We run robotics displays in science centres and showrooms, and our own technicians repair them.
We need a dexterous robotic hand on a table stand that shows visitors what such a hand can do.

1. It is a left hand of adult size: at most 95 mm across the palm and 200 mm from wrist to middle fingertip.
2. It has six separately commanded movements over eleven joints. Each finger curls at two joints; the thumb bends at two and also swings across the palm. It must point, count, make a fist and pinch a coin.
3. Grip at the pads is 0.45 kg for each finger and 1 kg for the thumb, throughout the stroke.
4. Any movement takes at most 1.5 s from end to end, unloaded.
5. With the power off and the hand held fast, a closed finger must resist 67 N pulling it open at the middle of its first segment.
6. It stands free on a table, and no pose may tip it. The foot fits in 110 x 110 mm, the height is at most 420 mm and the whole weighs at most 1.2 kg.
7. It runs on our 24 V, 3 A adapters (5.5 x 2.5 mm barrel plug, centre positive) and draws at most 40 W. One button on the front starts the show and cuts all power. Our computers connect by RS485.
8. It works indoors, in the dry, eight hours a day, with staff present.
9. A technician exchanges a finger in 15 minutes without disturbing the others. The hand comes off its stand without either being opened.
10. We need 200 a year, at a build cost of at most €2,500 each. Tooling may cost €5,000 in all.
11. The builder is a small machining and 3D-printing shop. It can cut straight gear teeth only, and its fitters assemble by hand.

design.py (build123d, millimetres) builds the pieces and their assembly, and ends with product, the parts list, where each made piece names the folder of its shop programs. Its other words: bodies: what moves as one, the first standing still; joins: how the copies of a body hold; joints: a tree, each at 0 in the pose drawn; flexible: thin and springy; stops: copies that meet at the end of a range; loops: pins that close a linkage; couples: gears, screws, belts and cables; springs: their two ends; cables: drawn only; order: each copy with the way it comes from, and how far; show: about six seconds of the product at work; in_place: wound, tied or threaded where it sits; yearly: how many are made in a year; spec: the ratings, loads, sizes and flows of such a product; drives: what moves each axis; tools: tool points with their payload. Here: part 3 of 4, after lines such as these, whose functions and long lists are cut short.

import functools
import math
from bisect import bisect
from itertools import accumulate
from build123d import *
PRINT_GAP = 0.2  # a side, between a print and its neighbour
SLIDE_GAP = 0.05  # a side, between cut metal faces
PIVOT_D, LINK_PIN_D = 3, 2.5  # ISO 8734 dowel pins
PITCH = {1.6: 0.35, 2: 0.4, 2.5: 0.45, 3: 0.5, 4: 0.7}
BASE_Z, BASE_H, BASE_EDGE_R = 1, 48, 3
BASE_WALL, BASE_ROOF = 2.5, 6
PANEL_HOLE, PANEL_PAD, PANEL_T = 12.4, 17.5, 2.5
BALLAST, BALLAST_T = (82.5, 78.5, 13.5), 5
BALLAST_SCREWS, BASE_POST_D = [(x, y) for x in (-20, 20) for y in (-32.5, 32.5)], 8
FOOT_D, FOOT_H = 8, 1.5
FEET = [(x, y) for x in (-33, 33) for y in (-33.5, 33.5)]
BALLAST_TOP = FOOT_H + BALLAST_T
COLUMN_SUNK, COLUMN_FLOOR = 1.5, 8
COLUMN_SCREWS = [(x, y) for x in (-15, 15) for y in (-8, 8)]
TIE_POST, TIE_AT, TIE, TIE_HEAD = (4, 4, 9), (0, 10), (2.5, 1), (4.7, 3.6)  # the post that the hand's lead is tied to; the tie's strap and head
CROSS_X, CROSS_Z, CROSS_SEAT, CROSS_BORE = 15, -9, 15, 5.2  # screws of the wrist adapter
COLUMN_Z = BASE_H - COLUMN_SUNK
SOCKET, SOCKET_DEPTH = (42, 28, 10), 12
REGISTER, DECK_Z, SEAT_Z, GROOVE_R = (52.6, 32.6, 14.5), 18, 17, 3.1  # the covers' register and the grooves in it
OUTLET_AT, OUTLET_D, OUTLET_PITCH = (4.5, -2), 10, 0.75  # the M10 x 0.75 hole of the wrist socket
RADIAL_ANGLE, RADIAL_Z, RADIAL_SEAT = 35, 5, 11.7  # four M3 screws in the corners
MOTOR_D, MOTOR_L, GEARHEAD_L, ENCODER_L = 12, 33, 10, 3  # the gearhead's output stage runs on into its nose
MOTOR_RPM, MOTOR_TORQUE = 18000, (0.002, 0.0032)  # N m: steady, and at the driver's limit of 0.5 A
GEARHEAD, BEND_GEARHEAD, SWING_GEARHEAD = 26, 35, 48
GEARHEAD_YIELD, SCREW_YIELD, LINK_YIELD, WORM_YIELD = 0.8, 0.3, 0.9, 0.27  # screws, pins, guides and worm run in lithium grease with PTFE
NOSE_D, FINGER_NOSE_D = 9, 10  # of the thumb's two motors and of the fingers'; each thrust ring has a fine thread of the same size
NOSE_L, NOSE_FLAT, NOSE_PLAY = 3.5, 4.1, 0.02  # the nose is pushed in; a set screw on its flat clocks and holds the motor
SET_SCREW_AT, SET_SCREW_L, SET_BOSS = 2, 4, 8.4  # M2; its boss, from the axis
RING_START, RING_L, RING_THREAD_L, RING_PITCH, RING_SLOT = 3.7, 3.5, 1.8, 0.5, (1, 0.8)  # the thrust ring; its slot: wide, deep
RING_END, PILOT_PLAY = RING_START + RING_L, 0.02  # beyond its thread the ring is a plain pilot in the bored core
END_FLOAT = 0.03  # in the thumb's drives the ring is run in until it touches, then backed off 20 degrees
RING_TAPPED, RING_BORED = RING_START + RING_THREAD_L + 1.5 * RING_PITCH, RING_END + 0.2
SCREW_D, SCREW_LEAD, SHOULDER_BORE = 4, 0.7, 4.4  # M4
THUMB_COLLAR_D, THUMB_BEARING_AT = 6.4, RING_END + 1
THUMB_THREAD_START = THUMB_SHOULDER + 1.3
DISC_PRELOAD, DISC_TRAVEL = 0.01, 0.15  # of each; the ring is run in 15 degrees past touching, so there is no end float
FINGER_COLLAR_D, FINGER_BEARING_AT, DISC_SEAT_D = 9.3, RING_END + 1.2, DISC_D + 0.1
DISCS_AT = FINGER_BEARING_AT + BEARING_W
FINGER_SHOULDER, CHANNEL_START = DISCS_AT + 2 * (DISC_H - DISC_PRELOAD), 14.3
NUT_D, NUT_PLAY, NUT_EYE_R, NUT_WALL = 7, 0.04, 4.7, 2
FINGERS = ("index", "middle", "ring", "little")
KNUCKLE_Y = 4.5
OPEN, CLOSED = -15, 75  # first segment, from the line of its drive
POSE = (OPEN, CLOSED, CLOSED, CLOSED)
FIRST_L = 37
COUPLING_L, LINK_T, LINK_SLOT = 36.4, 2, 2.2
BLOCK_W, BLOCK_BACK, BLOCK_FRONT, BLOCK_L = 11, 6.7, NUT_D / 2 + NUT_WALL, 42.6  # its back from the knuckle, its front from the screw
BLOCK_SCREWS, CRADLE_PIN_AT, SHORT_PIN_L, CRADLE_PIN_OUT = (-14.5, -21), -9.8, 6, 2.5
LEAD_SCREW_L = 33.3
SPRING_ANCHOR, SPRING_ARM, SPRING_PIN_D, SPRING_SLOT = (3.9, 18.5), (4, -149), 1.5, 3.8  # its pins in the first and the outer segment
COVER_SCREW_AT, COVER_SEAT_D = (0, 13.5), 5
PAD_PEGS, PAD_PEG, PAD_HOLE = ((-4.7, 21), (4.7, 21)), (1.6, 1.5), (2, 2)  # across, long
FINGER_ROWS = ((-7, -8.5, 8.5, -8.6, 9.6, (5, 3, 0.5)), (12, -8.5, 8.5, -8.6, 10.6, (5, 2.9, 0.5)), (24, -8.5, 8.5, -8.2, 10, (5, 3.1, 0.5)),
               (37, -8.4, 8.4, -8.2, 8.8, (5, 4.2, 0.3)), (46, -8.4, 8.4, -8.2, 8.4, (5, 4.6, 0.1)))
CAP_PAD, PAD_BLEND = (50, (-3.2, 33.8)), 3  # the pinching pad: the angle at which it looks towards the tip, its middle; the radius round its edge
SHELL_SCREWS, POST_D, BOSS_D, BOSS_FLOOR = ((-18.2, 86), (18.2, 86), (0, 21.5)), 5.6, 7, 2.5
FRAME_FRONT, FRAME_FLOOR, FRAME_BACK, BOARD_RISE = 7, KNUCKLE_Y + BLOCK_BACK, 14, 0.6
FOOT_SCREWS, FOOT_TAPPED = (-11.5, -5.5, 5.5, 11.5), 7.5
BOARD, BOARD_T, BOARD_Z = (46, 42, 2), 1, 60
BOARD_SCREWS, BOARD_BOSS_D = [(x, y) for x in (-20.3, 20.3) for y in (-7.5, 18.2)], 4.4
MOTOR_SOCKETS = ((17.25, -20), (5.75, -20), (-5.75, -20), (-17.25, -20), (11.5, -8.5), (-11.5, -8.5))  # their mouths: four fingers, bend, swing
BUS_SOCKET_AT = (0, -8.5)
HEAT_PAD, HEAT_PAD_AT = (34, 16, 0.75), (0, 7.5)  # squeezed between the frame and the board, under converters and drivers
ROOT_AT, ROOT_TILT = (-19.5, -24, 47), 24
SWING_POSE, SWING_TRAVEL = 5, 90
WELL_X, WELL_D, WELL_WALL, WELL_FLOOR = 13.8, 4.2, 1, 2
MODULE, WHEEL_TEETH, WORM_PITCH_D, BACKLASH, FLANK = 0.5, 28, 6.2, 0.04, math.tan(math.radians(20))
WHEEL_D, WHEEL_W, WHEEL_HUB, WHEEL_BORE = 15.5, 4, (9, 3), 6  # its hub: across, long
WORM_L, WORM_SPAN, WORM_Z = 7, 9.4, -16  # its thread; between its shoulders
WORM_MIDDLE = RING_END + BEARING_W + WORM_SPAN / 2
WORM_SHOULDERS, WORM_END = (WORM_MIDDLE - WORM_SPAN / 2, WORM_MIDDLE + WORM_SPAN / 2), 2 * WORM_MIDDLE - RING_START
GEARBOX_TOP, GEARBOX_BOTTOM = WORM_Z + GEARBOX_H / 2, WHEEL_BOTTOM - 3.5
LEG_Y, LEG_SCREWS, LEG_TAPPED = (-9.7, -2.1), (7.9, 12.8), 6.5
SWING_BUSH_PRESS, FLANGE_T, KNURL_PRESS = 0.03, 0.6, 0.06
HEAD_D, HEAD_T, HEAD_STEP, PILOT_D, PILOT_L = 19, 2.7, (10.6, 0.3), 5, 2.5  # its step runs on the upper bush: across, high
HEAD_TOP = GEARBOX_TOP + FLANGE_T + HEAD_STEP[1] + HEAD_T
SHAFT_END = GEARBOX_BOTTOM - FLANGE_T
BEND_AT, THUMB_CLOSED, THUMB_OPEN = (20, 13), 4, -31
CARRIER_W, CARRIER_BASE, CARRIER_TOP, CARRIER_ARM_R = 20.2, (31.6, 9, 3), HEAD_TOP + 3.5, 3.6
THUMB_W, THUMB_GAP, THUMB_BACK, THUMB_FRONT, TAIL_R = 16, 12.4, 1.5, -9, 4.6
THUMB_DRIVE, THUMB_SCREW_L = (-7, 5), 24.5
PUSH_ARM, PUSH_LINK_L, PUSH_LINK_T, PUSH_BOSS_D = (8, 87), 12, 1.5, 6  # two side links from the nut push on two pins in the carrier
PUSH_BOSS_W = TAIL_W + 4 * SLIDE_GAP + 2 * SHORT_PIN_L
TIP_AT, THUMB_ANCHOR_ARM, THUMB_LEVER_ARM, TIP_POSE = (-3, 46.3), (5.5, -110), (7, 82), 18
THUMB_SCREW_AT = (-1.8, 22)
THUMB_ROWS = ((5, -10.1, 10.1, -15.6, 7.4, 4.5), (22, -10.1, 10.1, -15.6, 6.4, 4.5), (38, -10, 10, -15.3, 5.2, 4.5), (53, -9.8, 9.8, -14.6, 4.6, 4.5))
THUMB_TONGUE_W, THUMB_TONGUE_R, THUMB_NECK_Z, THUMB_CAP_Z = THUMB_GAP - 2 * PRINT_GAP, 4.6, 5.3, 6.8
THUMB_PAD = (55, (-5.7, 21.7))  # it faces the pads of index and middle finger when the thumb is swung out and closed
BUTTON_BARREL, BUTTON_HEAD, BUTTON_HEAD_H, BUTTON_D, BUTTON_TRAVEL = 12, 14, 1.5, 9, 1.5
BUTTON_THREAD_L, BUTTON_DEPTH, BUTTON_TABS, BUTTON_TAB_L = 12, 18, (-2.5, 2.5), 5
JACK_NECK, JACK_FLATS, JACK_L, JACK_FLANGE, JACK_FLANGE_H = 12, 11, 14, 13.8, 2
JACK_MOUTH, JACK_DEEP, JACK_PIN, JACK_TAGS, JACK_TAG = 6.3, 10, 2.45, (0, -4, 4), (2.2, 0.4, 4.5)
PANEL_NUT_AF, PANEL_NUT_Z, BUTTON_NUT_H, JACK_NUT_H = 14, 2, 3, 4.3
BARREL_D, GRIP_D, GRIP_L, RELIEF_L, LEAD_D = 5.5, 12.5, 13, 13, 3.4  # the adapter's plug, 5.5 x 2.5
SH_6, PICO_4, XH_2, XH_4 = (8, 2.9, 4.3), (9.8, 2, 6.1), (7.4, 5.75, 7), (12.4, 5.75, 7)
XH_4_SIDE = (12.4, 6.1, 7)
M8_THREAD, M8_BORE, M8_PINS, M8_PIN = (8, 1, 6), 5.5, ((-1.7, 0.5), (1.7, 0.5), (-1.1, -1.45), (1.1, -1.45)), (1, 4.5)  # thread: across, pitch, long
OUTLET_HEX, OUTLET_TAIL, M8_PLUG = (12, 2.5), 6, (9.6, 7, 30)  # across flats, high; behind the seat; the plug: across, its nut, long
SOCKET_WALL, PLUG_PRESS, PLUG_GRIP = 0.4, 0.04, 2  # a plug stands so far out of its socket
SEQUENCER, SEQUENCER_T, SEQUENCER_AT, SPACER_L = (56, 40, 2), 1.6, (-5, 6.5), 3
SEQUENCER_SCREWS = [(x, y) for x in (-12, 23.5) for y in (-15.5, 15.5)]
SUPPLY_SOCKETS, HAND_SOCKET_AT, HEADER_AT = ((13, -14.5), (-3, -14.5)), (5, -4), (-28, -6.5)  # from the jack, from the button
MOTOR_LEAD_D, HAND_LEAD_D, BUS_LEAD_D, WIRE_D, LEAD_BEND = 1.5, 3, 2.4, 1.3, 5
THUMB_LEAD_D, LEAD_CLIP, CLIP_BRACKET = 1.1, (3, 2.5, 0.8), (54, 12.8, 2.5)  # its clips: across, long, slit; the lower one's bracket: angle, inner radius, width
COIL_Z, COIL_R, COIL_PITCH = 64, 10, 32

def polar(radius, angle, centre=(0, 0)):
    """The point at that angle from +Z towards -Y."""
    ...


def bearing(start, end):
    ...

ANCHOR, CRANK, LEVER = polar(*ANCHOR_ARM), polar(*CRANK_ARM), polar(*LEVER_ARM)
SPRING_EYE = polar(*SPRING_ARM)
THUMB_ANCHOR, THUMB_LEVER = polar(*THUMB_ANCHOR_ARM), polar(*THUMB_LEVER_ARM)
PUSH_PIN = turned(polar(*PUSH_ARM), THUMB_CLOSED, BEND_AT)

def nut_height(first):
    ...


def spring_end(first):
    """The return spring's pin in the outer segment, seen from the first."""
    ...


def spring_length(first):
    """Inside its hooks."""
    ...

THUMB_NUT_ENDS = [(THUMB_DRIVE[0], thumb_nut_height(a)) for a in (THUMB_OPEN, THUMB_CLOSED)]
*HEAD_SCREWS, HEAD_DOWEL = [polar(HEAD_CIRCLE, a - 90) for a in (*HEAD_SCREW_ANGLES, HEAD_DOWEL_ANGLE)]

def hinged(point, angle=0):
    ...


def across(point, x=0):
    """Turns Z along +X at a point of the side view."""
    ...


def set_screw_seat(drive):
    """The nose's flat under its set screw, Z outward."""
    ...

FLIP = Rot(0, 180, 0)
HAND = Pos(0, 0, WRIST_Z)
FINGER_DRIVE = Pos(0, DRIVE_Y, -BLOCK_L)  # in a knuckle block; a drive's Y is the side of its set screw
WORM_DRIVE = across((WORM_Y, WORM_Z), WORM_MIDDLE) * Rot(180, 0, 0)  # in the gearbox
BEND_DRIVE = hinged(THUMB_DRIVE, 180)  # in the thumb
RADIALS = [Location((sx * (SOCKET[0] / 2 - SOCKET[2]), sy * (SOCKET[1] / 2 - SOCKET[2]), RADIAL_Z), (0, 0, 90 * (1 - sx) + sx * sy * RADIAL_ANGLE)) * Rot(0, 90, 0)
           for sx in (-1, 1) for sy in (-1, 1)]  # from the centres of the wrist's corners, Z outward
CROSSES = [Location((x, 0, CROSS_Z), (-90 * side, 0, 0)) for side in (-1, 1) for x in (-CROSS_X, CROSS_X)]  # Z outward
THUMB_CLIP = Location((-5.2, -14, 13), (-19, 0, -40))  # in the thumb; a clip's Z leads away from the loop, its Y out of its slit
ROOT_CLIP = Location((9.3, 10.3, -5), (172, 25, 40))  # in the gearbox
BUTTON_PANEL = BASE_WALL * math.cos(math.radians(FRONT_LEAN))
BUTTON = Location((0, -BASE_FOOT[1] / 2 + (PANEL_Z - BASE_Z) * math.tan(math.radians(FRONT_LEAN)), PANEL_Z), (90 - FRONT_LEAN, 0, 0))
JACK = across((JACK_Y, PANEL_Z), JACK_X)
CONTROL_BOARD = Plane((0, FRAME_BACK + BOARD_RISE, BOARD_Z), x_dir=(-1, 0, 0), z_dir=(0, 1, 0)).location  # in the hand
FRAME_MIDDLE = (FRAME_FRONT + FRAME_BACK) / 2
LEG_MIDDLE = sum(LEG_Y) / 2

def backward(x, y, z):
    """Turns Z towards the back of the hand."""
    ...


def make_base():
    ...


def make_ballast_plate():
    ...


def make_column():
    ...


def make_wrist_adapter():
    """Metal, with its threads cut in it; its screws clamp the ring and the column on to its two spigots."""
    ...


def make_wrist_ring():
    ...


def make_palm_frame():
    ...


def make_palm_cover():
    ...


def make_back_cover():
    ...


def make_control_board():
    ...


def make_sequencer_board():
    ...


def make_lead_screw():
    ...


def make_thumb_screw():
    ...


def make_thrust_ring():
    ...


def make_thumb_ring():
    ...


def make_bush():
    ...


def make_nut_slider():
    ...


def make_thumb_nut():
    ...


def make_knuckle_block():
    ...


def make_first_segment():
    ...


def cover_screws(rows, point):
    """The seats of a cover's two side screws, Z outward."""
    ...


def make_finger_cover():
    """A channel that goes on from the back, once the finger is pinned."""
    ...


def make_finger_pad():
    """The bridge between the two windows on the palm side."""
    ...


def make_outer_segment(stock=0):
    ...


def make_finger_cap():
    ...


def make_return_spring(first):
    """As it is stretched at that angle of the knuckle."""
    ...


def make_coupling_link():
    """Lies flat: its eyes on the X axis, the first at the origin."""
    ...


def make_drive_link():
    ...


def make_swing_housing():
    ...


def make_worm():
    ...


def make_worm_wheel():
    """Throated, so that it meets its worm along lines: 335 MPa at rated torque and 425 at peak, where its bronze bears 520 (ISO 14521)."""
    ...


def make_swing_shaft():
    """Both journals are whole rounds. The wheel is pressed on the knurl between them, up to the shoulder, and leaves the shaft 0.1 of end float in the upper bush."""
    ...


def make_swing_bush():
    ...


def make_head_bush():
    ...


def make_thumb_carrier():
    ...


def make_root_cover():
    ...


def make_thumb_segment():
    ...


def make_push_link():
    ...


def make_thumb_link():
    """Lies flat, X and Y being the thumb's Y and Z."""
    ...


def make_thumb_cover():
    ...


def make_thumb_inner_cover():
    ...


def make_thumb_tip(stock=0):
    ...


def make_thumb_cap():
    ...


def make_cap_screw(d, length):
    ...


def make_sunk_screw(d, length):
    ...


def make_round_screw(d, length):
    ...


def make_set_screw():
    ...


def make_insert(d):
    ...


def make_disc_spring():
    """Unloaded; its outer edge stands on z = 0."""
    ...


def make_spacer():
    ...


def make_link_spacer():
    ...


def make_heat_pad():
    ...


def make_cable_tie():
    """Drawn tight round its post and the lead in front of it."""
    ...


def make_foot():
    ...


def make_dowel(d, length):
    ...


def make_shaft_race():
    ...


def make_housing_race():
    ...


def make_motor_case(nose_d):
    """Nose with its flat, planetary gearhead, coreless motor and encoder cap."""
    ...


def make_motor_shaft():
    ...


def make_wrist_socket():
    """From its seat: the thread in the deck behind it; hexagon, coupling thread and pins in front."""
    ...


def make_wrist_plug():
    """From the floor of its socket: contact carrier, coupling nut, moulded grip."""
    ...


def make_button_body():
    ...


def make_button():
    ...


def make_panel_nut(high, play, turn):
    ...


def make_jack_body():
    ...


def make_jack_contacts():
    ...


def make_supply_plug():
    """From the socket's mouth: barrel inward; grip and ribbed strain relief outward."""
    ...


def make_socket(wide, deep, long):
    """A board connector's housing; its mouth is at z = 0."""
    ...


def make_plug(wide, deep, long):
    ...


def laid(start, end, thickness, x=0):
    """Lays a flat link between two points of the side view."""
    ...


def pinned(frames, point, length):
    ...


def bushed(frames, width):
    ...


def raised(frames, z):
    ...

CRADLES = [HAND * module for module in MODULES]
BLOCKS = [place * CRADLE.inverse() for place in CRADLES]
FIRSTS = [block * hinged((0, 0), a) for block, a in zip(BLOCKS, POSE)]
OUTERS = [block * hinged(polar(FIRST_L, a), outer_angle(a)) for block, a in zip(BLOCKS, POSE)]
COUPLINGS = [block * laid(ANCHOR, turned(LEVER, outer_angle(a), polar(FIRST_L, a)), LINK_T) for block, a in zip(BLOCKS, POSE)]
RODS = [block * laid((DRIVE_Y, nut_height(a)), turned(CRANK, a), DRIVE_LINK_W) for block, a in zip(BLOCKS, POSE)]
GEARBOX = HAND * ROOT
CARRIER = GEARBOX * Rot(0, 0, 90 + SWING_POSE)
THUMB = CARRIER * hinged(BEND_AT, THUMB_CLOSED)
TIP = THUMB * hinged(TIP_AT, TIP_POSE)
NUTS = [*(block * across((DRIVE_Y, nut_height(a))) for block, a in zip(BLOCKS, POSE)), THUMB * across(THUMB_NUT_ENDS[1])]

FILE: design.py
PUSH_LINKS = [THUMB * laid(THUMB_NUT_ENDS[1], polar(*PUSH_ARM), PUSH_LINK_T, side * (THUMB_W - PUSH_LINK_T) / 2) for side in (-1, 1)]
PUSH_PINS = [CARRIER * Location((side * PUSH_BOSS_W / 2, *PUSH_PIN), (0, -90 * side, 0)) for side in (-1, 1)]
LINK_SPACERS = [THUMB * Location((side * (LINK_T / 2 + SLIDE_GAP), *THUMB_ANCHOR), (0, 90 * side, 0)) for side in (-1, 1)]
CRADLE_PINS = [place * backward(0, BLOCK_BACK + CRADLE_PIN_OUT, CRADLE_PIN_AT) * FLIP for place in CRADLES]
DRIVES = [*(block * FINGER_DRIVE for block in BLOCKS), THUMB * BEND_DRIVE, GEARBOX * WORM_DRIVE]  # four fingers, bend, swing
WORM = DRIVES[5] * Rot(0, 0, 90 - WHEEL_TEETH * SWING_POSE)  # turned into mesh
BEARINGS = [*raised(DRIVES[:4], FINGER_BEARING_AT), DRIVES[4] * Pos(0, 0, THUMB_BEARING_AT), DRIVES[5] * Pos(0, 0, WORM_SHOULDERS[0]) * FLIP, DRIVES[5] * Pos(0, 0, WORM_SHOULDERS[1])]
THRUST_RINGS = [*raised(DRIVES, RING_START), DRIVES[5] * Pos(0, 0, WORM_END + END_FLOAT) * FLIP]
DISCS = [place * seat for place in DRIVES[:4] for seat in (Pos(0, 0, DISCS_AT - DISC_PRELOAD), Pos(0, 0, FINGER_SHOULDER + DISC_PRELOAD) * FLIP)]
SPRINGS = [first * hinged(SPRING_ANCHOR, bearing(SPRING_ANCHOR, spring_end(a))) * Pos(0, 0, -SPRING_PIN_D / 2) for first, a in zip(FIRSTS, POSE)]
SET_SCREWS = raised([set_screw_seat(place) for place in DRIVES], SET_SCREW_L)
HEAD_BUSH, SWING_BUSH = GEARBOX * Pos(0, 0, GEARBOX_TOP + FLANGE_T) * FLIP, GEARBOX * Pos(0, 0, SHAFT_END)
BUSHES = [*bushed(BLOCKS + OUTERS, BLOCK_W), *bushed([THUMB], THUMB_W), *bushed([TIP], THUMB_TONGUE_W + PRINT_GAP)]
COVER_SEATS = [*(first * seat for first in FIRSTS for seat in cover_screws(FINGER_ROWS, COVER_SCREW_AT)), *(THUMB * seat for seat in cover_screws(THUMB_ROWS, THUMB_SCREW_AT))]
RING_CORNERS, COLUMN_SIDES = [HAND * place for place in RADIALS], [HAND * place for place in CROSSES]
COLUMN_FEET = [Pos(x, y, COLUMN_Z) * FLIP for x, y in COLUMN_SCREWS]
BASE_POSTS = [Pos(x, y, BALLAST_TOP) * FLIP for x, y in BALLAST_SCREWS]

SHELL_POSTS = [HAND * backward(x, FRAME_FRONT, z) for x, z in SHELL_SCREWS]
CONTROLLER, SEQUENCER_PLACE = HAND * CONTROL_BOARD, Pos(*SEQUENCER_AT, BALLAST_TOP + SPACER_L)
MOTOR_MOUTHS = [CONTROLLER * Location((x, y, BOARD_T + SH_6[1] / 2), (90, 0, 0)) for x, y in MOTOR_SOCKETS]
BUS_MOUTH = CONTROLLER * Location((*BUS_SOCKET_AT, BOARD_T + PICO_4[1] / 2), (90, 0, 0))
SUPPLY_MOUTHS = [SEQUENCER_PLACE * Pos(x, y, SEQUENCER_T + XH_2[2]) for x, y in SUPPLY_SOCKETS]
HAND_MOUTH = SEQUENCER_PLACE * Pos(*HAND_SOCKET_AT, SEQUENCER_T + XH_4[2])
SERVICE_MOUTH = SEQUENCER_PLACE * Location((*HEADER_AT, SEQUENCER_T + XH_4_SIDE[1] / 2), (0, -90, -90))
OUTLET = HAND * Pos(*OUTLET_AT, SOCKET_DEPTH) * FLIP
WRIST_PLUG = OUTLET * Pos(0, 0, OUTLET_HEX[1])
TIE_PLACE = Pos(*TIE_AT, BASE_H - BASE_ROOF - TIE_POST[2] + TIE[0])
SUPPLY_PLUG = JACK * Pos(0, 0, JACK_FLANGE_H)

if __name__ == "__main__":
    def spread(piece, places):
        return [place * piece for place in places]

    assembly = Compound(children=[
        Location() * make_base(),  # Base-1
        Pos(0, 0, FOOT_H) * make_ballast_plate(),  # Ballast plate-1
        *spread(make_foot(), [Pos(x, y, FOOT_H) for x, y in FEET]),  # Foot
        Pos(0, 0, COLUMN_Z) * make_column(),  # Column-1
        HAND * make_wrist_adapter(),  # Wrist adapter-1
        SEQUENCER_PLACE * make_sequencer_board(),  # Sequencer board-1
        *spread(make_spacer(), [SEQUENCER_PLACE * Pos(x, y, -SPACER_L) for x, y in SEQUENCER_SCREWS]),  # Spacer
        *spread(make_socket(*XH_2), SUPPLY_MOUTHS),  # Panel wire socket
        *spread(make_plug(*XH_2), SUPPLY_MOUTHS),  # Panel wire plug
        HAND_MOUTH * make_socket(*XH_4),  # Hand lead socket-1
        HAND_MOUTH * make_plug(*XH_4),  # Hand lead plug-1
        SERVICE_MOUTH * make_socket(*XH_4_SIDE),  # Service socket-1
        TIE_PLACE * make_cable_tie(),  # Cable tie-1
        BUTTON * make_button_body(),  # Button body-1
        BUTTON * make_button(),  # Button-1
        BUTTON * Pos(0, 0, PANEL_NUT_Z - BUTTON_PANEL) * make_panel_nut(BUTTON_NUT_H, 0.04, 0),  # Button nut-1
        JACK * make_jack_body(),  # Supply socket-1
        JACK * make_jack_contacts(),  # Supply socket contacts-1
        JACK * Pos(0, 0, PANEL_NUT_Z - PANEL_T) * make_panel_nut(JACK_NUT_H, 0.02, 30),  # Supply socket nut-1
        SUPPLY_PLUG * make_supply_plug(),  # Supply plug-1
        HAND * make_wrist_ring(),  # Wrist ring-1
        OUTLET * make_wrist_socket(),  # Wrist socket-1
        WRIST_PLUG * make_wrist_plug(),  # Wrist plug-1
        HAND * make_palm_frame(),  # Palm frame-1
        HAND * make_palm_cover(),  # Palm cover-1
        HAND * make_back_cover(),  # Back cover-1
        CONTROLLER * make_control_board(),  # Control board-1
        CONTROLLER * Pos(*HEAT_PAD_AT, -BOARD_RISE) * make_heat_pad(),  # Heat pad-1
        *spread(make_socket(*SH_6), MOTOR_MOUTHS),  # Motor socket
        *spread(make_plug(*SH_6), MOTOR_MOUTHS),  # Motor plug
        BUS_MOUTH * make_socket(*PICO_4),  # Bus socket-1
        BUS_MOUTH * make_plug(*PICO_4),  # Bus plug-1
        *spread(make_knuckle_block(), BLOCKS),  # Knuckle block
        *spread(make_first_segment(), FIRSTS),  # First segment
        *spread(make_finger_cover(), FIRSTS),  # Finger cover
        *spread(make_finger_pad(), FIRSTS),  # Finger pad
        *spread(make_outer_segment(), OUTERS),  # Outer segment
        *spread(make_finger_cap(), OUTERS),  # Finger cap
        *spread(make_coupling_link(), COUPLINGS),  # Coupling link
        *spread(make_drive_link(), RODS),  # Drive link
        *spread(make_nut_slider(), NUTS[:4]),  # Nut slider
        *spread(make_lead_screw(), DRIVES[:4]),  # Lead screw
        *spread(make_thrust_ring(), THRUST_RINGS[:4]),  # Thrust ring
        *spread(make_thumb_ring(), THRUST_RINGS[4:]),  # Thumb ring
        *spread(make_disc_spring(), DISCS),  # Disc spring
        SPRINGS[0] * make_return_spring(OPEN),  # Index spring-1
        *spread(make_return_spring(CLOSED), SPRINGS[1:]),  # Return spring
        *spread(make_bush(), BUSHES),  # Bush
        *spread(make_motor_case(FINGER_NOSE_D), DRIVES[:4]),  # Gear motor
        *spread(make_motor_shaft(), DRIVES[:4]),  # Gear motor shaft
        DRIVES[4] * make_motor_case(NOSE_D),  # Bend motor-1
        DRIVES[4] * make_motor_shaft(),  # Bend motor shaft-1
        *spread(make_housing_race(), BEARINGS),  # Bearing housing race
        *spread(make_shaft_race(), BEARINGS),  # Bearing shaft race
        GEARBOX * make_swing_housing(),  # Swing housing-1
        DRIVES[5] * make_motor_case(NOSE_D),  # Swing motor-1
        WORM * make_motor_shaft(),  # Swing motor shaft-1
        WORM * make_worm(),  # Worm-1
        CARRIER * Pos(0, 0, WORM_Z) * make_worm_wheel(),  # Worm wheel-1
        CARRIER * make_swing_shaft(),  # Swing shaft-1
        HEAD_BUSH * make_head_bush(),  # Head bush-1
        SWING_BUSH * make_swing_bush(),  # Swing bush-1
        CARRIER * make_thumb_carrier(),  # Thumb carrier-1
        CARRIER * make_root_cover(),  # Root cover-1
        THUMB * make_thumb_segment(),  # Thumb segment-1
        THUMB * make_thumb_cover(),  # Thumb cover-1
        THUMB * make_thumb_inner_cover(),  # Thumb inner cover-1
        DRIVES[4] * make_thumb_screw(),  # Thumb screw-1
        NUTS[4] * make_thumb_nut(),  # Thumb nut-1
        *spread(make_push_link(), PUSH_LINKS),  # Push link
        THUMB * Plane.YZ.offset(-LINK_T / 2).location * make_thumb_link(),  # Thumb link-1
        *spread(make_link_spacer(), LINK_SPACERS),  # Link spacer
        TIP * make_thumb_tip(),  # Thumb tip-1
        TIP * make_thumb_cap(),  # Thumb cap-1
        *spread(make_dowel(PIVOT_D, 14), pinned(FIRSTS, (0, 0), 14) + pinned(FIRSTS, (0, FIRST_L), 14)),  # Pivot pin
        *spread(make_dowel(PIVOT_D, 16), pinned([THUMB], TIP_AT, 16)),  # Thumb tip pin
        *spread(make_dowel(PIVOT_D, 20), pinned([CARRIER], BEND_AT, 20)),  # Thumb pivot pin
        *spread(make_dowel(LINK_PIN_D, 10), pinned(BLOCKS, ANCHOR, 10) + pinned(OUTERS, LEVER, 10) + pinned([TIP], THUMB_LEVER, 10)),  # Link pin
        *spread(make_dowel(LINK_PIN_D, 14), pinned(FIRSTS, CRANK, 14)),  # Crank pin
        *spread(make_dowel(LINK_PIN_D, SHORT_PIN_L), CRADLE_PINS),  # Cradle pin
        *spread(make_dowel(LINK_PIN_D, SHORT_PIN_L), PUSH_PINS),  # Push pin
        *spread(make_dowel(LINK_PIN_D, 20), pinned([THUMB], THUMB_ANCHOR, 20)),  # Carrier pin
        CARRIER * Pos(*HEAD_DOWEL, HEAD_TOP - HEAD_T) * make_dowel(LINK_PIN_D, SHORT_PIN_L),  # Head pin-1
        *spread(make_dowel(SPRING_PIN_D, 14), pinned(FIRSTS, SPRING_ANCHOR, 14)),  # Spring anchor pin
        *spread(make_dowel(SPRING_PIN_D, 10), pinned(OUTERS, SPRING_EYE, 10)),  # Spring tip pin
        *spread(make_set_screw(), SET_SCREWS),  # Motor screw
        *spread(make_sunk_screw(1.6, 4), COVER_SEATS),  # Cover screw
        *spread(make_sunk_screw(2, 6), [place * backward(0, FRAME_BACK - KNUCKLE_Y, z) for place in CRADLES for z in BLOCK_SCREWS]),  # Cradle screw
        *spread(make_cap_screw(2, 4), [CONTROLLER * Pos(x, y, BOARD_T) for x, y in BOARD_SCREWS]),  # Board screw
        *spread(make_cap_screw(2.5, 6), [CARRIER * Pos(x, y, CARRIER_TOP) for x, y in HEAD_SCREWS]),  # Carrier screw
        *spread(make_cap_screw(2, 5), [CARRIER * Pos(x, 0, CARRIER_TOP + WELL_FLOOR) for x in (-WELL_X, WELL_X)]),  # Root screw
        *spread(make_insert(2), SHELL_POSTS),  # Shell insert
        *spread(make_cap_screw(2, 14), raised(SHELL_POSTS, FRAME_BACK - FRAME_FRONT + BOSS_FLOOR)),  # Shell screw
        *spread(make_cap_screw(3, 10), [HAND * Pos(x, FRAME_MIDDLE, SOCKET_DEPTH) * FLIP for x in FOOT_SCREWS]),  # Frame screw
        *spread(make_cap_screw(2.5, 10), [HAND * Pos(ROOT_AT[0] + x, LEG_MIDDLE, SOCKET_DEPTH) * FLIP for x in LEG_SCREWS]),  # Gearbox screw
        *spread(make_round_screw(3, 6), raised(RING_CORNERS, RADIAL_SEAT)),  # Wrist screw
        *spread(make_round_screw(2.5, 6), raised(COLUMN_SIDES, CROSS_SEAT)),  # Cross screw
        *spread(make_insert(3), COLUMN_FEET),  # Column insert
        *spread(make_cap_screw(3, 10), raised(COLUMN_FEET, BASE_ROOF - COLUMN_SUNK)),  # Column screw
        *spread(make_insert(3), BASE_POSTS),  # Base insert
        *spread(make_sunk_screw(3, 10), raised(BASE_POSTS, BALLAST_T)),  # Ballast screw
        *spread(make_cap_screw(3, 8), [SEQUENCER_PLACE * Pos(x, y, SEQUENCER_T) for x, y in SEQUENCER_SCREWS]),  # Sequencer screw
    ])


# ================================================================ the product
X, Y, Z = (1, 0, 0), (0, 1, 0), (0, 0, 1)
BACK_X, BACK_Y, DOWN = (-1, 0, 0), (0, -1, 0), (0, 0, -1)


def at(frame, *point):
    return [round(v, 4) for v in (frame * Pos(*point)).position] if point else at(frame, 0, 0, 0)


def way(frame, direction):
    return [round(v, 6) for v in (frame * Pos(*direction)).position.sub(frame.position).normalized()]


def shift(frame, *move):
    return [round(b - a, 4) for a, b in zip(at(frame), at(frame, *move))]


def copies(name, *numbers):
    return [f"{name}-{n}" for n in numbers]


def each(name, count):
    return copies(name, *range(1, count + 1))


def made(name, material, finish, **more):
    return {name: {"folder": name.lower().replace(" ", "_"), "material": material, "finish": finish, **more}}


def thread(male, d, pitch, start, end, frame=Location()):
    return [{"male": male, "d": d, "pitch": pitch, "from": at(frame, 0, 0, start), "to": at(frame, 0, 0, end)}]


def ring_thread(drive, d=NOSE_D):
    return thread(False, d, RING_PITCH, NOSE_L, RING_TAPPED, drive)


def nut_thread():
    return thread(False, SCREW_D, SCREW_LEAD, -NUT_D / 2, NUT_D / 2, across((0, 0)))


def dowel(d, length):
    return {"bought": f"hardened dowel pin {d} m6 x {length}, steel, ISO 8734", "material": "hardened steel, 60 HRC", "finish": "ground steel"}


def spring_pin(length):
    return {"bought": f"slotted spring pin ISO 8752 {SPRING_PIN_D} x {length}", "material": "spring steel", "finish": "blackened steel"}


def connector(name, grams, finish="#f2eee0 plastic"):
    return {"bought": name, "material": "PA6", "finish": finish, "grams": grams}


def gear_motor(piece, ratio):
    name = f"coreless gear motor {MOTOR_D} mm, 12 V, 3 W, {MOTOR_RPM} rpm, planetary gearhead {ratio}:1, magnetic encoder"
    return {piece: {"bought": name, "material": "stainless steel 304", "finish": "nickel", "grams": 18},
            f"{piece} shaft": {"bought": name, "material": "stainless steel 420", "finish": "ground steel", "grams": 0.3}}


def ball_bearing(name):
    return {f"Bearing {race} race": {"bought": name, "material": "bearing steel 100Cr6", "finish": "ground steel", "grams": grams} for race, grams in (("housing", 0.4), ("shaft", 0.25))}


def hinge(name, on, moves, frame, point=(0, 0), axis=X, **more):
    return {"name": name, "type": "hinge", "on": on, "moves": moves, "at": at(frame, 0, *point), "axis": way(frame, axis), **more}


def screw_ratio(gearhead, stroke, sweep):
    return gearhead * stroke / SCREW_LEAD * 360 / sweep


def drive(joint, motor, n, ratio, share):
    rated, peak = (round(torque * ratio * share * GEARHEAD_YIELD, 2) for torque in MOTOR_TORQUE)
    return {"joint": joint, "by": [f"{motor}-{n}", f"{motor} shaft-{n}"], "rated": rated, "peak": peak, "speed": round(6 * MOTOR_RPM / ratio)}


def put(names, frame=Location(), side=Z, travel=20):
    return {"put": [names] if isinstance(names, str) else names, "from": way(frame, side), "travel": travel}


def outward(name, places, first=1, travel=15):
    """Screws, inserts and plugs: each goes in along its own axis."""
    return [put(f"{name}-{first + k}", place, Z, travel) for k, place in enumerate(places)]


def group(name, first, *steps):
    return {"group": name, "steps": [{"put": [first]}, *steps]}


def bearing_step(n):
    return put([f"Bearing housing race-{n}", f"Bearing shaft race-{n}"], BEARINGS[n - 1], Z, 25)


def bush_steps(n):
    return [put(f"Bush-{k}", BUSHES[k - 1], DOWN, 8) for k in (2 * n - 1, 2 * n)]


def drive_steps(n, spindle, motor, number, *more_bearings):
    """Spindle, bearing and a finger's disc springs go into their bore as one, and the thrust ring shuts them in.
    The motor is pushed in, without turning, while its shaft creeps round to find the slot."""
    frame = DRIVES[n - 1]
    discs = [put(f"Disc spring-{k}", frame, Z, 25) for k in (2 * n - 1, 2 * n) if k <= len(DISCS)]
    return [group(f"spindle {n}", spindle, *map(bearing_step, (n, *more_bearings)), *discs), put(f"@spindle {n}", frame, DOWN, 38),
            *[put(RING_NAMES[k - 1], THRUST_RINGS[k - 1], DOWN, 10) for k in (n, *more_bearings)],
            put([f"{motor}-{number}", f"{motor} shaft-{number}"], frame, DOWN, 45), put(f"Motor screw-{n}", SET_SCREWS[n - 1], Z, 8)]


def finger_steps(n):
    """All pins are pressed in bare metal, flush with its faces. The spring is drawn back with a hook, the finger open, and pinned; pad, cover and cap follow."""
    name, block, first, outer = FINGERS[n - 1], BLOCKS[n - 1], FIRSTS[n - 1], OUTERS[n - 1]
    tip = group(f"{name} tip", f"Outer segment-{n}", *bush_steps(n + 4), put(f"Coupling link-{n}", COUPLINGS[n - 1], BACK_X, 12), put(f"Link pin-{n + 4}", outer, X, 15),
                put(SPRING_NAMES[n - 1], first, Y, 10), put(f"Spring tip pin-{n}", outer, X, 15))
    return group(name, f"Knuckle block-{n}", *bush_steps(n), put(f"Cradle pin-{n}", CRADLES[n - 1], Y, 8), put(f"Drive link-{n}", block, BACK_Y, 15), put(f"Nut slider-{n}", block, X, 15),
                 *drive_steps(n, f"Lead screw-{n}", "Gear motor", n), tip, put(f"@{name} tip", block, Z, 45), put(f"Link pin-{n}", block, X), put(f"First segment-{n}", first, Y, 30),
                 *[put(pin, block, X) for pin in (*copies("Pivot pin", n, n + 4), f"Crank pin-{n}", f"Spring anchor pin-{n}")],
                 {"put": [f"Finger pad-{n}"], "path": [shift(first, *move) for move in ((0, -PAD_PEG[1] - PRINT_GAP, 0), (0, -1, -3.4), (20, 0, 0))]},
                 put(f"Finger cover-{n}", first, Y), *outward("Cover screw", COVER_SEATS[2 * n - 2:2 * n], 2 * n - 1), put(f"Finger cap-{n}", outer, Z, 25))


def lead(d, finish, *points):
    """A cable through (body, frame, point, direction) rows."""
    return {"d": d, "finish": finish, "through": [[body, at(frame, *point), way(frame, direction)] for body, frame, point, direction in points]}


def into(mouth, x=0):
    return "stand", mouth, (x, 0, PLUG_GRIP), DOWN


def through_clip(body, clip, heading):
    return [(body, clip, (0, 0, z), (0, 0, heading)) for z in (0, LEAD_CLIP[1])[::heading]]


def finger_lead(n):
    """It leaves the encoder's cap towards the back, through a window of the frame, and turns up to its plug."""
    rear, plug = Vector(at(DRIVES[n], 0, 0, -MOTOR_L - MOTOR_LEAD_D / 2)), Vector(at(MOTOR_MOUTHS[n], 0, 0, PLUG_GRIP))
    window, risen = ((rear.X + plug.X) / 2, plug.Y - LEAD_BEND, rear.Z + 0.3), (plug.X, plug.Y, rear.Z + 0.3 + LEAD_BEND)
    return lead(MOTOR_LEAD_D, "black rubber", ("stand", WORLD, tuple(rear), Y), ("stand", WORLD, window, ((plug.X - rear.X) / 10, 1, 0)), ("stand", WORLD, risen, Z), into(MOTOR_MOUTHS[n]))


def spare_coil():
    """Two and a half loose turns of the hand's lead in the column, so that its plug can be drawn out of the adapter and screwed to the hand."""
    radii = [COIL_R * share for share in (0, 0.35, 0.7, 0.95, *[1] * 5, 0.95, 0.7, 0.35, 0)]
    return [("stand", Location((0, 0, COIL_Z + COIL_PITCH * k / 4), (0, 0, 90 * k + 90)), (r, 0, 0), (2 * (after - before), 2 * math.pi * r, COIL_PITCH))
            for k, (before, r, after) in enumerate(zip(radii, radii[1:], radii[2:]))]


WORLD = Location()
WHITE, SILVER = "#f1f1ee paint", "anodised aluminium"
BUTTON_NAME, JACK_NAME = "panel push button 12 mm, latching, flush, 2 A", "DC barrel socket, panel 5.5 x 2.5, M12, 24 V 5 A"
NUMBERED = list(enumerate(FINGERS, 1))
RING_NAMES = each("Thrust ring", 4) + each("Thumb ring", 3)
SPRING_NAMES = ["Index spring-1", *each("Return spring", 3)]  # one and the same spring, at the lengths of an open and a closed finger

product = {
    "name": "Five-finger dexterous hand on its demonstration stand",
    "yearly": 200,
    "pieces": {
        **{k: v for name in ("Base", "Column", "Palm cover", "Back cover", "Finger cover", "Finger pad", "Outer segment", "Root cover", "Thumb cover",
                             "Thumb inner cover", "Thumb tip")
           for k, v in made(name, "PA12", WHITE).items()},
        **made("Finger cap", "silicone", "#eeeeea plastic"), **made("Thumb cap", "silicone", "#eeeeea plastic"),
        **made("Wrist ring", "aluminium 6061-T6", SILVER, threads=thread(False, OUTLET_D, OUTLET_PITCH, SOCKET_DEPTH, DECK_Z, Pos(*OUTLET_AT))),
        **made("Wrist adapter", "aluminium 6061-T6", WHITE), **made("Palm frame", "aluminium 6061-T6", SILVER), **made("Thumb carrier", "aluminium 7075-T6", SILVER),
        **made("Knuckle block", "aluminium 6061-T6", SILVER, threads=ring_thread(FINGER_DRIVE, FINGER_NOSE_D)),
        **made("Thumb segment", "aluminium 6061-T6", SILVER, threads=ring_thread(BEND_DRIVE)),
        **made("Swing housing", "aluminium 6061-T6", SILVER, threads=ring_thread(WORM_DRIVE) + ring_thread(WORM_DRIVE * Pos(0, 0, 2 * WORM_MIDDLE) * FLIP)),
        **made("First segment", "stainless steel 303", "stainless steel"), **made("Drive link", "brass C360", "brass"),
        **made("Coupling link", "stainless steel 304", "stainless steel"), **made("Thumb link", "stainless spring steel 301", "stainless steel"),
        **made("Push link", "stainless spring steel 301", "stainless steel"),
        **made("Nut slider", "phosphor bronze", "bronze", threads=nut_thread()), **made("Thumb nut", "phosphor bronze", "bronze", threads=nut_thread()),
        **made("Lead screw", "stainless steel 420", "stainless steel", threads=thread(True, SCREW_D, SCREW_LEAD, CHANNEL_START, LEAD_SCREW_L)),
        **made("Thumb screw", "stainless steel 420", "stainless steel", threads=thread(True, SCREW_D, SCREW_LEAD, THUMB_THREAD_START, THUMB_SCREW_L)),
        **made("Worm", "alloy steel 42CrMo4", "steel"), **made("Swing shaft", "alloy steel 42CrMo4", "steel"),
        **made("Thrust ring", "phosphor bronze", "bronze", threads=thread(True, FINGER_NOSE_D, RING_PITCH, 0, RING_THREAD_L)),
        **made("Thumb ring", "phosphor bronze", "bronze", threads=thread(True, NOSE_D, RING_PITCH, 0, RING_THREAD_L)),
        **made("Bush", "phosphor bronze", "bronze"), **made("Head bush", "phosphor bronze", "bronze"), **made("Swing bush", "phosphor bronze", "bronze"),
        **made("Index spring", "spring steel", "steel"), **made("Return spring", "spring steel", "steel"),
        **made("Ballast plate", "mild steel S235", "zinc steel"),
        **made("Control board", "FR4", "green plastic"), **made("Sequencer board", "FR4", "green plastic"),
        **gear_motor("Gear motor", GEARHEAD), **gear_motor("Bend motor", BEND_GEARHEAD), **gear_motor("Swing motor", SWING_GEARHEAD),
        **ball_bearing("thrust ball bearing F4-8M, 4 x 8 x 3.5"),
        "Worm wheel": {"bought": f"worm wheel, throated, module {MODULE}, {WHEEL_TEETH} teeth, right hand, one start, bore {WHEEL_BORE} H7, bronze CuSn12Ni",
                       "material": "phosphor bronze", "finish": "bronze", "grams": 5.4},
        "Disc spring": {"bought": "disc spring DIN 2093 A, 8 x 4.2 x 0.4, 210 N", "material": "spring steel 51CrV4", "finish": "phosphated, dark grey", "grams": 0.11, "flexible": True},
        "Spring anchor pin": spring_pin(14), "Spring tip pin": spring_pin(10),
        "Pivot pin": dowel(PIVOT_D, 14), "Thumb tip pin": dowel(PIVOT_D, 16), "Thumb pivot pin": dowel(PIVOT_D, 20),
        "Link pin": dowel(LINK_PIN_D, 10), "Crank pin": dowel(LINK_PIN_D, 14), "Carrier pin": dowel(LINK_PIN_D, 20),
        "Cradle pin": dowel(LINK_PIN_D, SHORT_PIN_L), "Push pin": dowel(LINK_PIN_D, SHORT_PIN_L), "Head pin": dowel(LINK_PIN_D, SHORT_PIN_L),
        "Cover screw": {"bought": "countersunk socket screw M1.6 x 4, A2", "material": "stainless steel 304", "finish": "stainless steel", "threads": thread(True, 1.6, PITCH[1.6], -0.7, -4)},
        "Cradle screw": {"bought": "ISO10642 M2x6"}, "Board screw": {"bought": "ISO4762 M2x4"}, "Motor screw": {"bought": "ISO4026 M2x4"},
        "Carrier screw": {"bought": "ISO4762 M2.5x6"}, "Root screw": {"bought": "ISO4762 M2x5"}, "Shell screw": {"bought": "ISO4762 M2x14"}, "Shell insert": {"bought": "INSERT M2x3"},
        "Frame screw": {"bought": "ISO4762 M3x10"}, "Gearbox screw": {"bought": "ISO4762 M2.5x10"},
        "Wrist screw": {"bought": "ISO7380 M3x6", "finish": "blackened steel"}, "Cross screw": {"bought": "ISO7380 M2.5x6", "finish": "blackened steel"},
        "Column screw": {"bought": "ISO4762 M3x10"}, "Column insert": {"bought": "INSERT M3x4"},
        "Ballast screw": {"bought": "ISO10642 M3x10"}, "Base insert": {"bought": "INSERT M3x4"}, "Sequencer screw": {"bought": "ISO4762 M3x8"},
        "Spacer": {"bought": "round spacer M3 x 3, bore 3.2, outside 6, nylon", "material": "PA6", "finish": "white plastic"},
        "Link spacer": {"bought": "round spacer M2.5 x 7, bore 2.7, outside 4, nylon", "material": "PA6", "finish": "white plastic"},
        "Heat pad": {"bought": "thermal gap pad 34 x 16 x 0.75, silicone, 3 W/mK", "material": "silicone", "finish": "grey rubber", "grams": 1},
        "Cable tie": {"bought": "cable tie 2.5 x 100, nylon", "material": "PA6", "finish": "white plastic", "grams": 0.2},
        "Wrist socket": {"bought": "circular connector M8 A, 4 pins, male, screw-in M10 x 0.75, with wires, 30 V, 3 A", "material": "brass, nickel-plated", "finish": "nickel", "grams": 5,
                         "threads": thread(True, OUTLET_D, OUTLET_PITCH, 0, -OUTLET_TAIL) + thread(True, *M8_THREAD[:2], OUTLET_HEX[1], OUTLET_HEX[1] + M8_THREAD[2])},
        "Wrist plug": {"bought": "circular cable connector M8 A, 4 pins, female, straight, moulded on its lead, 30 V, 3 A", "material": "PVC", "finish": "black plastic", "grams": 4,
                       "threads": thread(False, *M8_THREAD[:2], 1, M8_THREAD[2])},
        "Foot": {"bought": "FOOT 8x1.5"},
        "Button body": {"bought": BUTTON_NAME, "material": "stainless steel 304", "finish": "stainless steel", "grams": 5, "threads": thread(True, BUTTON_BARREL, 0.75, 0, -BUTTON_THREAD_L)},
        "Button": {"bought": BUTTON_NAME, "material": "stainless steel 304", "finish": "stainless steel", "grams": 0.8},
        "Button nut": {"bought": BUTTON_NAME, "material": "nickel brass", "finish": "nickel", "grams": 1.1, "threads": thread(False, BUTTON_BARREL, 0.75, -PANEL_NUT_Z, -PANEL_NUT_Z - BUTTON_NUT_H)},
        "Supply socket": {"bought": JACK_NAME, "material": "pa6, glass-filled", "finish": "black plastic", "grams": 2, "threads": thread(True, JACK_NECK, 1, 0, -JACK_L)},
        "Supply socket contacts": {"bought": JACK_NAME, "material": "brass, nickel-plated", "finish": "nickel", "grams": 0.6},
        "Supply socket nut": {"bought": JACK_NAME, "material": "brass, nickel-plated", "finish": "nickel", "grams": 2, "threads": thread(False, JACK_NECK, 1, -PANEL_NUT_Z, -PANEL_NUT_Z - JACK_NUT_H)},
        "Supply plug": {"bought": "DC plug 5.5 x 2.5 on the lead of a 24 V 3 A adapter", "material": "PVC", "finish": "black plastic", "grams": 5},
        "Motor socket": connector("board socket JST SM06B-SRSS-TB, 6-way, 1 A", 0.1), "Motor plug": connector("plug JST SHR-06V-S, 6-way, 1 A", 0.1),
        "Bus socket": connector("board socket Molex Pico-Lock 504050-0491, 4-way, 3 A", 0.2, "black plastic"),
        "Bus plug": connector("plug Molex Pico-Lock 504051-0401, 4-way, 3 A", 0.1, "black plastic"),
        "Panel wire socket": connector("board socket JST B2B-XH-A, 2-way, 3 A", 0.3), "Panel wire plug": connector("plug JST XHP-2, 2-way, 3 A", 0.2),
        "Hand lead socket": connector("board socket JST B4B-XH-A, 4-way, 3 A", 0.5), "Hand lead plug": connector("plug JST XHP-4, 4-way, 3 A", 0.4),
        "Service socket": connector("board socket JST S4B-XH-A, side entry, 4-way, 3 A", 0.6),
    },
    "bodies": {
        "stand": ["Base-1"],
        **{f"{name} {part}": members for n, name in NUMBERED for part, members in (
            ("first segment", [f"First segment-{n}", f"Finger cover-{n}", f"Finger pad-{n}", f"Crank pin-{n}", f"Spring anchor pin-{n}", SPRING_NAMES[n - 1],
                               *copies("Pivot pin", n, n + 4), *copies("Cover screw", 2 * n - 1, 2 * n)]),
            ("outer segment", [f"Outer segment-{n}", f"Finger cap-{n}", f"Link pin-{n + 4}", f"Spring tip pin-{n}", *copies("Bush", 2 * n + 7, 2 * n + 8)]),
            ("coupling link", [f"Coupling link-{n}"]), ("drive link", [f"Drive link-{n}"]), ("nut", [f"Nut slider-{n}"]),
            ("screw", [f"Lead screw-{n}", f"Gear motor shaft-{n}", f"Bearing shaft race-{n}"]))},
        "worm": ["Worm-1", "Swing motor shaft-1", *copies("Bearing shaft race", 6, 7)],
        "thumb root": ["Thumb carrier-1", "Root cover-1", "Swing shaft-1", "Worm wheel-1", "Thumb pivot pin-1", "Carrier pin-1", "Head pin-1", *each("Carrier screw", 3),
                       *[c for name in ("Push pin", "Link spacer", "Root screw") for c in each(name, 2)]],
        "thumb first segment": ["Thumb segment-1", "Thumb cover-1", "Thumb inner cover-1", "Bend motor-1", "Motor screw-5", "Thumb ring-1", "Thumb tip pin-1", "Bearing housing race-5",
                                *copies("Bush", 17, 18), *copies("Cover screw", 9, 10)],
        "thumb outer segment": ["Thumb tip-1", "Thumb cap-1", "Link pin-9", *copies("Bush", 19, 20)],
        "thumb coupling link": ["Thumb link-1"], "thumb nut": ["Thumb nut-1"], **{f"thumb push link {n}": [f"Push link-{n}"] for n in (1, 2)},
        "thumb screw": ["Thumb screw-1", "Bend motor shaft-1", "Bearing shaft race-5"],
        "button": ["Button-1"],
    },

    # Every screw and nut in the hand that goes into metal is set with threadlocker; the thrust rings, which are not drawn tight, are bonded by it.
    "joins": [
        *[[ring, housing, "glue"] for ring, housing in zip(RING_NAMES, (*each("Knuckle block", 4), "Thumb segment-1", *copies("Swing housing", 1, 1)))],
        # Bushes and link pins in the nylon tips are also shut in, by the forks and the covers' cheeks.
        *[[f"{a}-{i}", f"{b}-{n}", "press"] for n, _ in NUMBERED for a, i, b in (
            ("Bush", 2 * n - 1, "Knuckle block"), ("Bush", 2 * n, "Knuckle block"), ("Bush", 2 * n + 7, "Outer segment"), ("Bush", 2 * n + 8, "Outer segment"),
            ("Pivot pin", n, "First segment"), ("Pivot pin", n + 4, "First segment"), ("Crank pin", n, "First segment"), ("Link pin", n, "Knuckle block"),
            ("Link pin", n + 4, "Outer segment"), ("Cradle pin", n, "Knuckle block"), ("Bearing shaft race", n, "Lead screw"),
            ("Spring anchor pin", n, "First segment"), ("Spring tip pin", n, "Outer segment"))],
        # The inserts are melted into their prints, where their knurls hold them
        *[[a, b, "press"] for b, pressed in (
            ("Thumb segment-1", ["Thumb tip pin-1", *copies("Bush", 17, 18)]), ("Thumb tip-1", ["Link pin-9", *copies("Bush", 19, 20)]),
            ("Thumb carrier-1", ["Thumb pivot pin-1", "Carrier pin-1", *each("Push pin", 2)]),
            ("Thumb screw-1", ["Bearing shaft race-5"]), ("Worm-1", copies("Bearing shaft race", 6, 7)), ("Swing housing-1", ["Head bush-1", "Swing bush-1"]),
            ("Swing shaft-1", ["Worm wheel-1", "Head pin-1"]), ("Palm cover-1", each("Shell insert", 3)),
            ("Column-1", each("Column insert", 4)), ("Base-1", each("Base insert", 4))) for a in pressed],
        *[[f"Finger cap-{n}", f"Outer segment-{n}", "snap"] for n, _ in NUMBERED], ["Thumb cap-1", "Thumb tip-1", "snap"],
        *[[foot, "Ballast plate-1", "glue"] for foot in each("Foot", 4)],
        *[[f"Finger pad-{n}", f"First segment-{n}", "glue"] for n, _ in NUMBERED], ["Heat pad-1", "Palm frame-1", "glue"], ["Cable tie-1", "Base-1", "tie"],
        *[[socket, "Control board-1", "solder"] for socket in (*each("Motor socket", 6), "Bus socket-1")],
        *[[socket, "Sequencer board-1", "solder"] for socket in (*each("Panel wire socket", 2), "Hand lead socket-1", "Service socket-1")],
        # Plugs are held by their sprung contacts and latches
        *[[f"{kind} plug-{n}", f"{kind} socket-{n}", "press"] for kind, count in (("Motor", 6), ("Bus", 1), ("Panel wire", 2), ("Hand lead", 1)) for n in range(1, count + 1)],
        ["Supply plug-1", "Supply socket contacts-1", "press"],
    ],
    # The coupled hinges have no range of their own: their links hold a finger's middle joint to 87 degrees and the thumb's outer joint to 28.
    "joints": [
        *[joint for (n, name), block, first, outer, a in zip(NUMBERED, BLOCKS, FIRSTS, OUTERS, POSE) for joint in (
            hinge(f"{name} knuckle", "stand", f"{name} first segment", block, range=[OPEN - a, CLOSED - a]),
            hinge(f"{name} middle joint", f"{name} first segment", f"{name} outer segment", outer),
            hinge(f"{name} coupling pin", "stand", f"{name} coupling link", block, ANCHOR),
            hinge(f"{name} crank pin", f"{name} first segment", f"{name} drive link", first, CRANK),
            {"name": f"{name} nut", "type": "slide", "on": "stand", "moves": f"{name} nut", "at": at(NUTS[n - 1]), "axis": way(block, Z)},
            hinge(f"{name} screw", "stand", f"{name} screw", DRIVES[n - 1], (0, RING_END), Z))],
        hinge("thumb swing", "stand", "thumb root", GEARBOX, (0, WORM_Z), Z, range=[-SWING_POSE, SWING_TRAVEL - SWING_POSE]),
        hinge("worm", "stand", "worm", DRIVES[5], (0, WORM_MIDDLE), Z),
        hinge("thumb bend", "thumb root", "thumb first segment", THUMB, range=[THUMB_OPEN - THUMB_CLOSED, 0]),
        hinge("thumb outer joint", "thumb first segment", "thumb outer segment", TIP),
        hinge("thumb coupling pin", "thumb root", "thumb coupling link", THUMB, THUMB_ANCHOR),
        *[hinge(f"thumb push pin {n}", "thumb root", f"thumb push link {n}", place, (0, SHORT_PIN_L - PUSH_LINK_T / 2), Z) for n, place in enumerate(PUSH_PINS, 1)],
        {"name": "thumb nut", "type": "slide", "on": "thumb first segment", "moves": "thumb nut", "at": at(NUTS[4]), "axis": way(DRIVES[4], Z)},
        hinge("thumb screw", "thumb first segment", "thumb screw", DRIVES[4], (0, RING_END), Z),
        {"name": "button", "type": "slide", "on": "stand", "moves": "button", "at": at(BUTTON, 0, 0, BUTTON_HEAD_H), "axis": way(BUTTON, DOWN), "range": [0, BUTTON_TRAVEL]},
    ],
    # At switch-on each axis finds its zero on its open stop, slowly and at 0.15 A: thumb bend, fingers, then swing. It slows down before either stop ever after.
    "stops": [
        *[{"joint": f"{name} knuckle", "at": end - a, "between": [f"Nut slider-{n}", f"Knuckle block-{n}"]} for (n, name), a in zip(NUMBERED, POSE) for end in (OPEN, CLOSED)],
        *[{"joint": "thumb bend", "at": end - THUMB_CLOSED, "between": ["Thumb nut-1", "Thumb segment-1"]} for end in (THUMB_OPEN, THUMB_CLOSED)],
        *[{"joint": "thumb swing", "at": end - SWING_POSE, "between": ["Thumb carrier-1", "Swing housing-1"]} for end in (0, SWING_TRAVEL)],
    ],
    "loops": [
        *[loop for (n, name), outer, nut in zip(NUMBERED, OUTERS, NUTS) for loop in (
            {"between": [f"{name} coupling link", f"{name} outer segment"], "at": at(outer, 0, *LEVER), "axis": way(outer, X)},
            {"between": [f"{name} drive link", f"{name} nut"], "at": at(nut), "axis": way(nut, Z)})],
        {"between": ["thumb coupling link", "thumb outer segment"], "at": at(TIP, 0, *THUMB_LEVER), "axis": way(TIP, X)},
        *[{"between": [f"thumb push link {n}", "thumb nut"], "at": at(link, 0, 0, PUSH_LINK_T / 2), "axis": way(link, Z)} for n, link in enumerate(PUSH_LINKS, 1)],
    ],
    "springs": [{"copy": spring, "from": [f"{name} first segment", at(place)], "to": [f"{name} outer segment", at(place, 0, 0, spring_length(a))]}
                for name, spring, place, a in zip(FINGERS, SPRING_NAMES, SPRINGS, POSE)],
    "couples": [
        *[{"follows": f"{name} screw", "drive": f"{name} nut", "ratio": -360 / SCREW_LEAD, "between": [screw, nut]}
          for name, screw, nut in zip((*FINGERS, "thumb"), (*each("Lead screw", 4), "Thumb screw-1"), (*each("Nut slider", 4), "Thumb nut-1"))],
        {"follows": "worm", "drive": "thumb swing", "ratio": -WHEEL_TEETH, "between": ["Worm-1", "Worm wheel-1"]},
    ],
    # The screws and the worm lock themselves, so the hand keeps its grip without current and has no brakes.
    # Speeds are without load: a finger closes in 1.24 s. Torques are means over the stroke.
    # At rated torque a finger's nut pulls 112 N; against the return spring its pad gives 5.2 N at the ends of the stroke and 7.9 N where it meets the thumb.
    # The thumb's nut pushes 150 N and its pad gives 10 N at the least.
    "drives": [
        *[drive(f"{name} knuckle", "Gear motor", n, screw_ratio(GEARHEAD, nut_height(OPEN) - nut_height(CLOSED), CLOSED - OPEN), SCREW_YIELD * LINK_YIELD) for n, name in NUMBERED],
        drive("thumb bend", "Bend motor", 1, screw_ratio(BEND_GEARHEAD, THUMB_NUT_ENDS[1][1] - THUMB_NUT_ENDS[0][1], THUMB_CLOSED - THUMB_OPEN), SCREW_YIELD * LINK_YIELD),
        drive("thumb swing", "Swing motor", 1, SWING_GEARHEAD * WHEEL_TEETH, WORM_YIELD),
    ],
    # The payloads are forces of grip, between the pads; the stand is not meant to carry them.
    "tools": [*[{"on": f"Finger cap-{n}", "at": at(outer, 0, *CAP_PAD[1]), "payload_kg": 0.45} for n, outer in enumerate(OUTERS, 1)],
              {"on": "Thumb cap-1", "at": at(TIP, 0, *THUMB_PAD[1]), "payload_kg": 1}],
    # 24 V, 3 A: adapter > supply socket > 2 A fuse on the sequencer board > button > suppressor diode > hand lead > wrist connector > control board. The button cuts every drive.
    # 12 V, 3.5 A: 60 V step-down converter on the control board > three drivers with six H-bridges, each limited to 0.5 A > one six-core lead to each motor.
    # 3.3 V, 0.15 A: a step-down converter on each board > controller, RS485 transceiver and, through the motor leads, the six encoders.
    # The hand lead's other two cores are the RS485 pair; the service socket in the base's notch is on the same bus.
    "cables": [
        *[finger_lead(n) for n in range(4)],
        lead(MOTOR_LEAD_D, "black rubber", ("stand", DRIVES[5], (0, 0, -MOTOR_L - MOTOR_LEAD_D / 2), way(DRIVES[5].inverse(), (0, 0.2, -1))), ("stand", HAND, (29.2, -7, 30.5), (-0.1, 0.2, -1)),
             ("stand", HAND, (23.5, -5.5, 25.5), (-1, 0.2, 0)), ("stand", HAND, (12.5, 1, 26), (-0.5, 1, 0.1)), ("stand", HAND, (11, 11.5, 27.6), (0, 1, 0.2)), ("stand", HAND, (11.5, 17.3, 34), Z), into(MOTOR_MOUTHS[5])),
        # The thumb's lead is high-flex, six fine-stranded cores of AWG 32. Between its two clips 47.5 mm hang free under the root cover, and take up bend and swing
        # in a loop that is never tighter than 8.5 mm, 7.7 diameters. Its plug passes the socket's open floor, and the lead is pressed into the clips from the side.
        lead(THUMB_LEAD_D, "black rubber", ("thumb first segment", THUMB, (-3.6, -11.8, 36.5), (-0.4, -0.4, -1)), ("thumb first segment", THUMB, (-5, -12.7, 28), DOWN),
             ("thumb first segment", THUMB, (-5.2, -12.8, 17.5), DOWN), *through_clip("thumb first segment", THUMB * THUMB_CLIP, -1),
             ("thumb root", CARRIER, (-4.3, -2, 17.8), (0.3, -0.9, -0.3)), ("thumb root", CARRIER, (3, -10.6, 15.4), (0.9, -0.4, -0.3)),
             ("thumb root", CARRIER, (10.7, -10.4, 7.5), (0.25, 0.25, -0.9)), *through_clip("stand", GEARBOX * ROOT_CLIP, 1),
             ("stand", GEARBOX, (13.3, 7.2, -9.7), (0.62, -0.78, -0.05)), ("stand", GEARBOX, (16.2, 3, -10.6), (0.45, -0.7, -0.55)), ("stand", GEARBOX, (17.1, 1.3, -16), DOWN),
             ("stand", GEARBOX, (17.2, 5.5, -22.6), (0, 0.8, -0.6)), ("stand", HAND, (-3.5, 1, 26.6), (-0.3, 1, -0.05)), ("stand", HAND, (-7.5, 10.5, 26.3), (-0.5, 1, 0.15)),
             ("stand", HAND, (-11.5, 17.3, 33.5), Z), into(MOTOR_MOUTHS[4])),
        lead(BUS_LEAD_D, "grey rubber", ("stand", OUTLET, (0, 0, -OUTLET_TAIL), DOWN), ("stand", HAND, (6, 5.5, 26.3), (0.1, 1, 0.1)), ("stand", HAND, (5.5, 12, 27.3), (-0.2, 1, 0.3)),
             ("stand", HAND, (1, 17.8, 36), (-0.2, 0, 1)), into(BUS_MOUTH)),
        # The hand's lead is tied to the base, with a loop below the tie for lifting the bottom off. Its cores leave the jacket 10 mm before the board's plug
        lead(HAND_LEAD_D, "grey rubber", ("stand", HAND_MOUTH, (0, 0, PLUG_GRIP), Z), ("stand", WORLD, (-10, 1.5, 32), BACK_X), ("stand", WORLD, (-21, 13, 30), Y),
             ("stand", WORLD, (-10, 24, 26.5), X), ("stand", WORLD, (0, 15, 24.5), BACK_Y), ("stand", TIE_PLACE, (0, -(TIE_POST[1] + HAND_LEAD_D) / 2, -1), Z),
             ("stand", WORLD, (0, 4, BASE_H + 3), (0, -0.2, 1)), *spare_coil(), ("stand", WRIST_PLUG, (0, 0, M8_PLUG[2]), DOWN)),
        *[lead(WIRE_D, finish, ("stand", JACK, (0, y, -JACK_L - JACK_TAG[2]), DOWN), ("stand", SUPPLY_MOUTHS[0], (x + 8.5, -11 - 1.5 * x, 5), Z),
               ("stand", SUPPLY_MOUTHS[0], (x + 4.5, -5 - x, 18), (-1, 1, 0)), into(SUPPLY_MOUTHS[0], x))
          for y, x, finish in ((JACK_TAGS[0], 1.25, "red rubber"), (JACK_TAGS[1], -1.25, "black rubber"))],
        *[lead(WIRE_D, "red rubber", ("stand", BUTTON, (tab, 1, 1 - BUTTON_DEPTH - BUTTON_TAB_L), Y), ("stand", SUPPLY_MOUTHS[1], (0.7 * tab + 4, -5, 19), (-0.8, 1, 0)), into(SUPPLY_MOUTHS[1], tab / 2))
          for tab in BUTTON_TABS],
        lead(LEAD_D, "black rubber", ("stand", SUPPLY_PLUG, (0, 0, GRIP_L + RELIEF_L), Z), ("stand", WORLD, (88, 7, 10), (0.45, 1, -0.25)), ("stand", WORLD, (114, 59, LEAD_D / 2), (0.5, 1, 0))),
    ],
    "order": [
        # The shaft is pressed into the wheel while a forked shim bears the hub.
        group("swing shaft", "Swing shaft-1", put("Head pin-1", GEARBOX, Z, 8)),
        group("gearbox", "Swing housing-1", put("Head bush-1", HEAD_BUSH, DOWN, 8), put("Swing bush-1", SWING_BUSH, DOWN, 8), *drive_steps(6, "Worm-1", "Swing motor", 1, 7),
              put("Worm wheel-1", GEARBOX, BACK_Y, 25), put("@swing shaft", GEARBOX, Z, 25)),
        # The thumb is pinned on the bench, before its covers go on.
        group("thumb tip", "Thumb tip-1", *bush_steps(10), put("Thumb link-1", TIP, (0, -0.3, -1)), put("Link pin-9", TIP, X)),
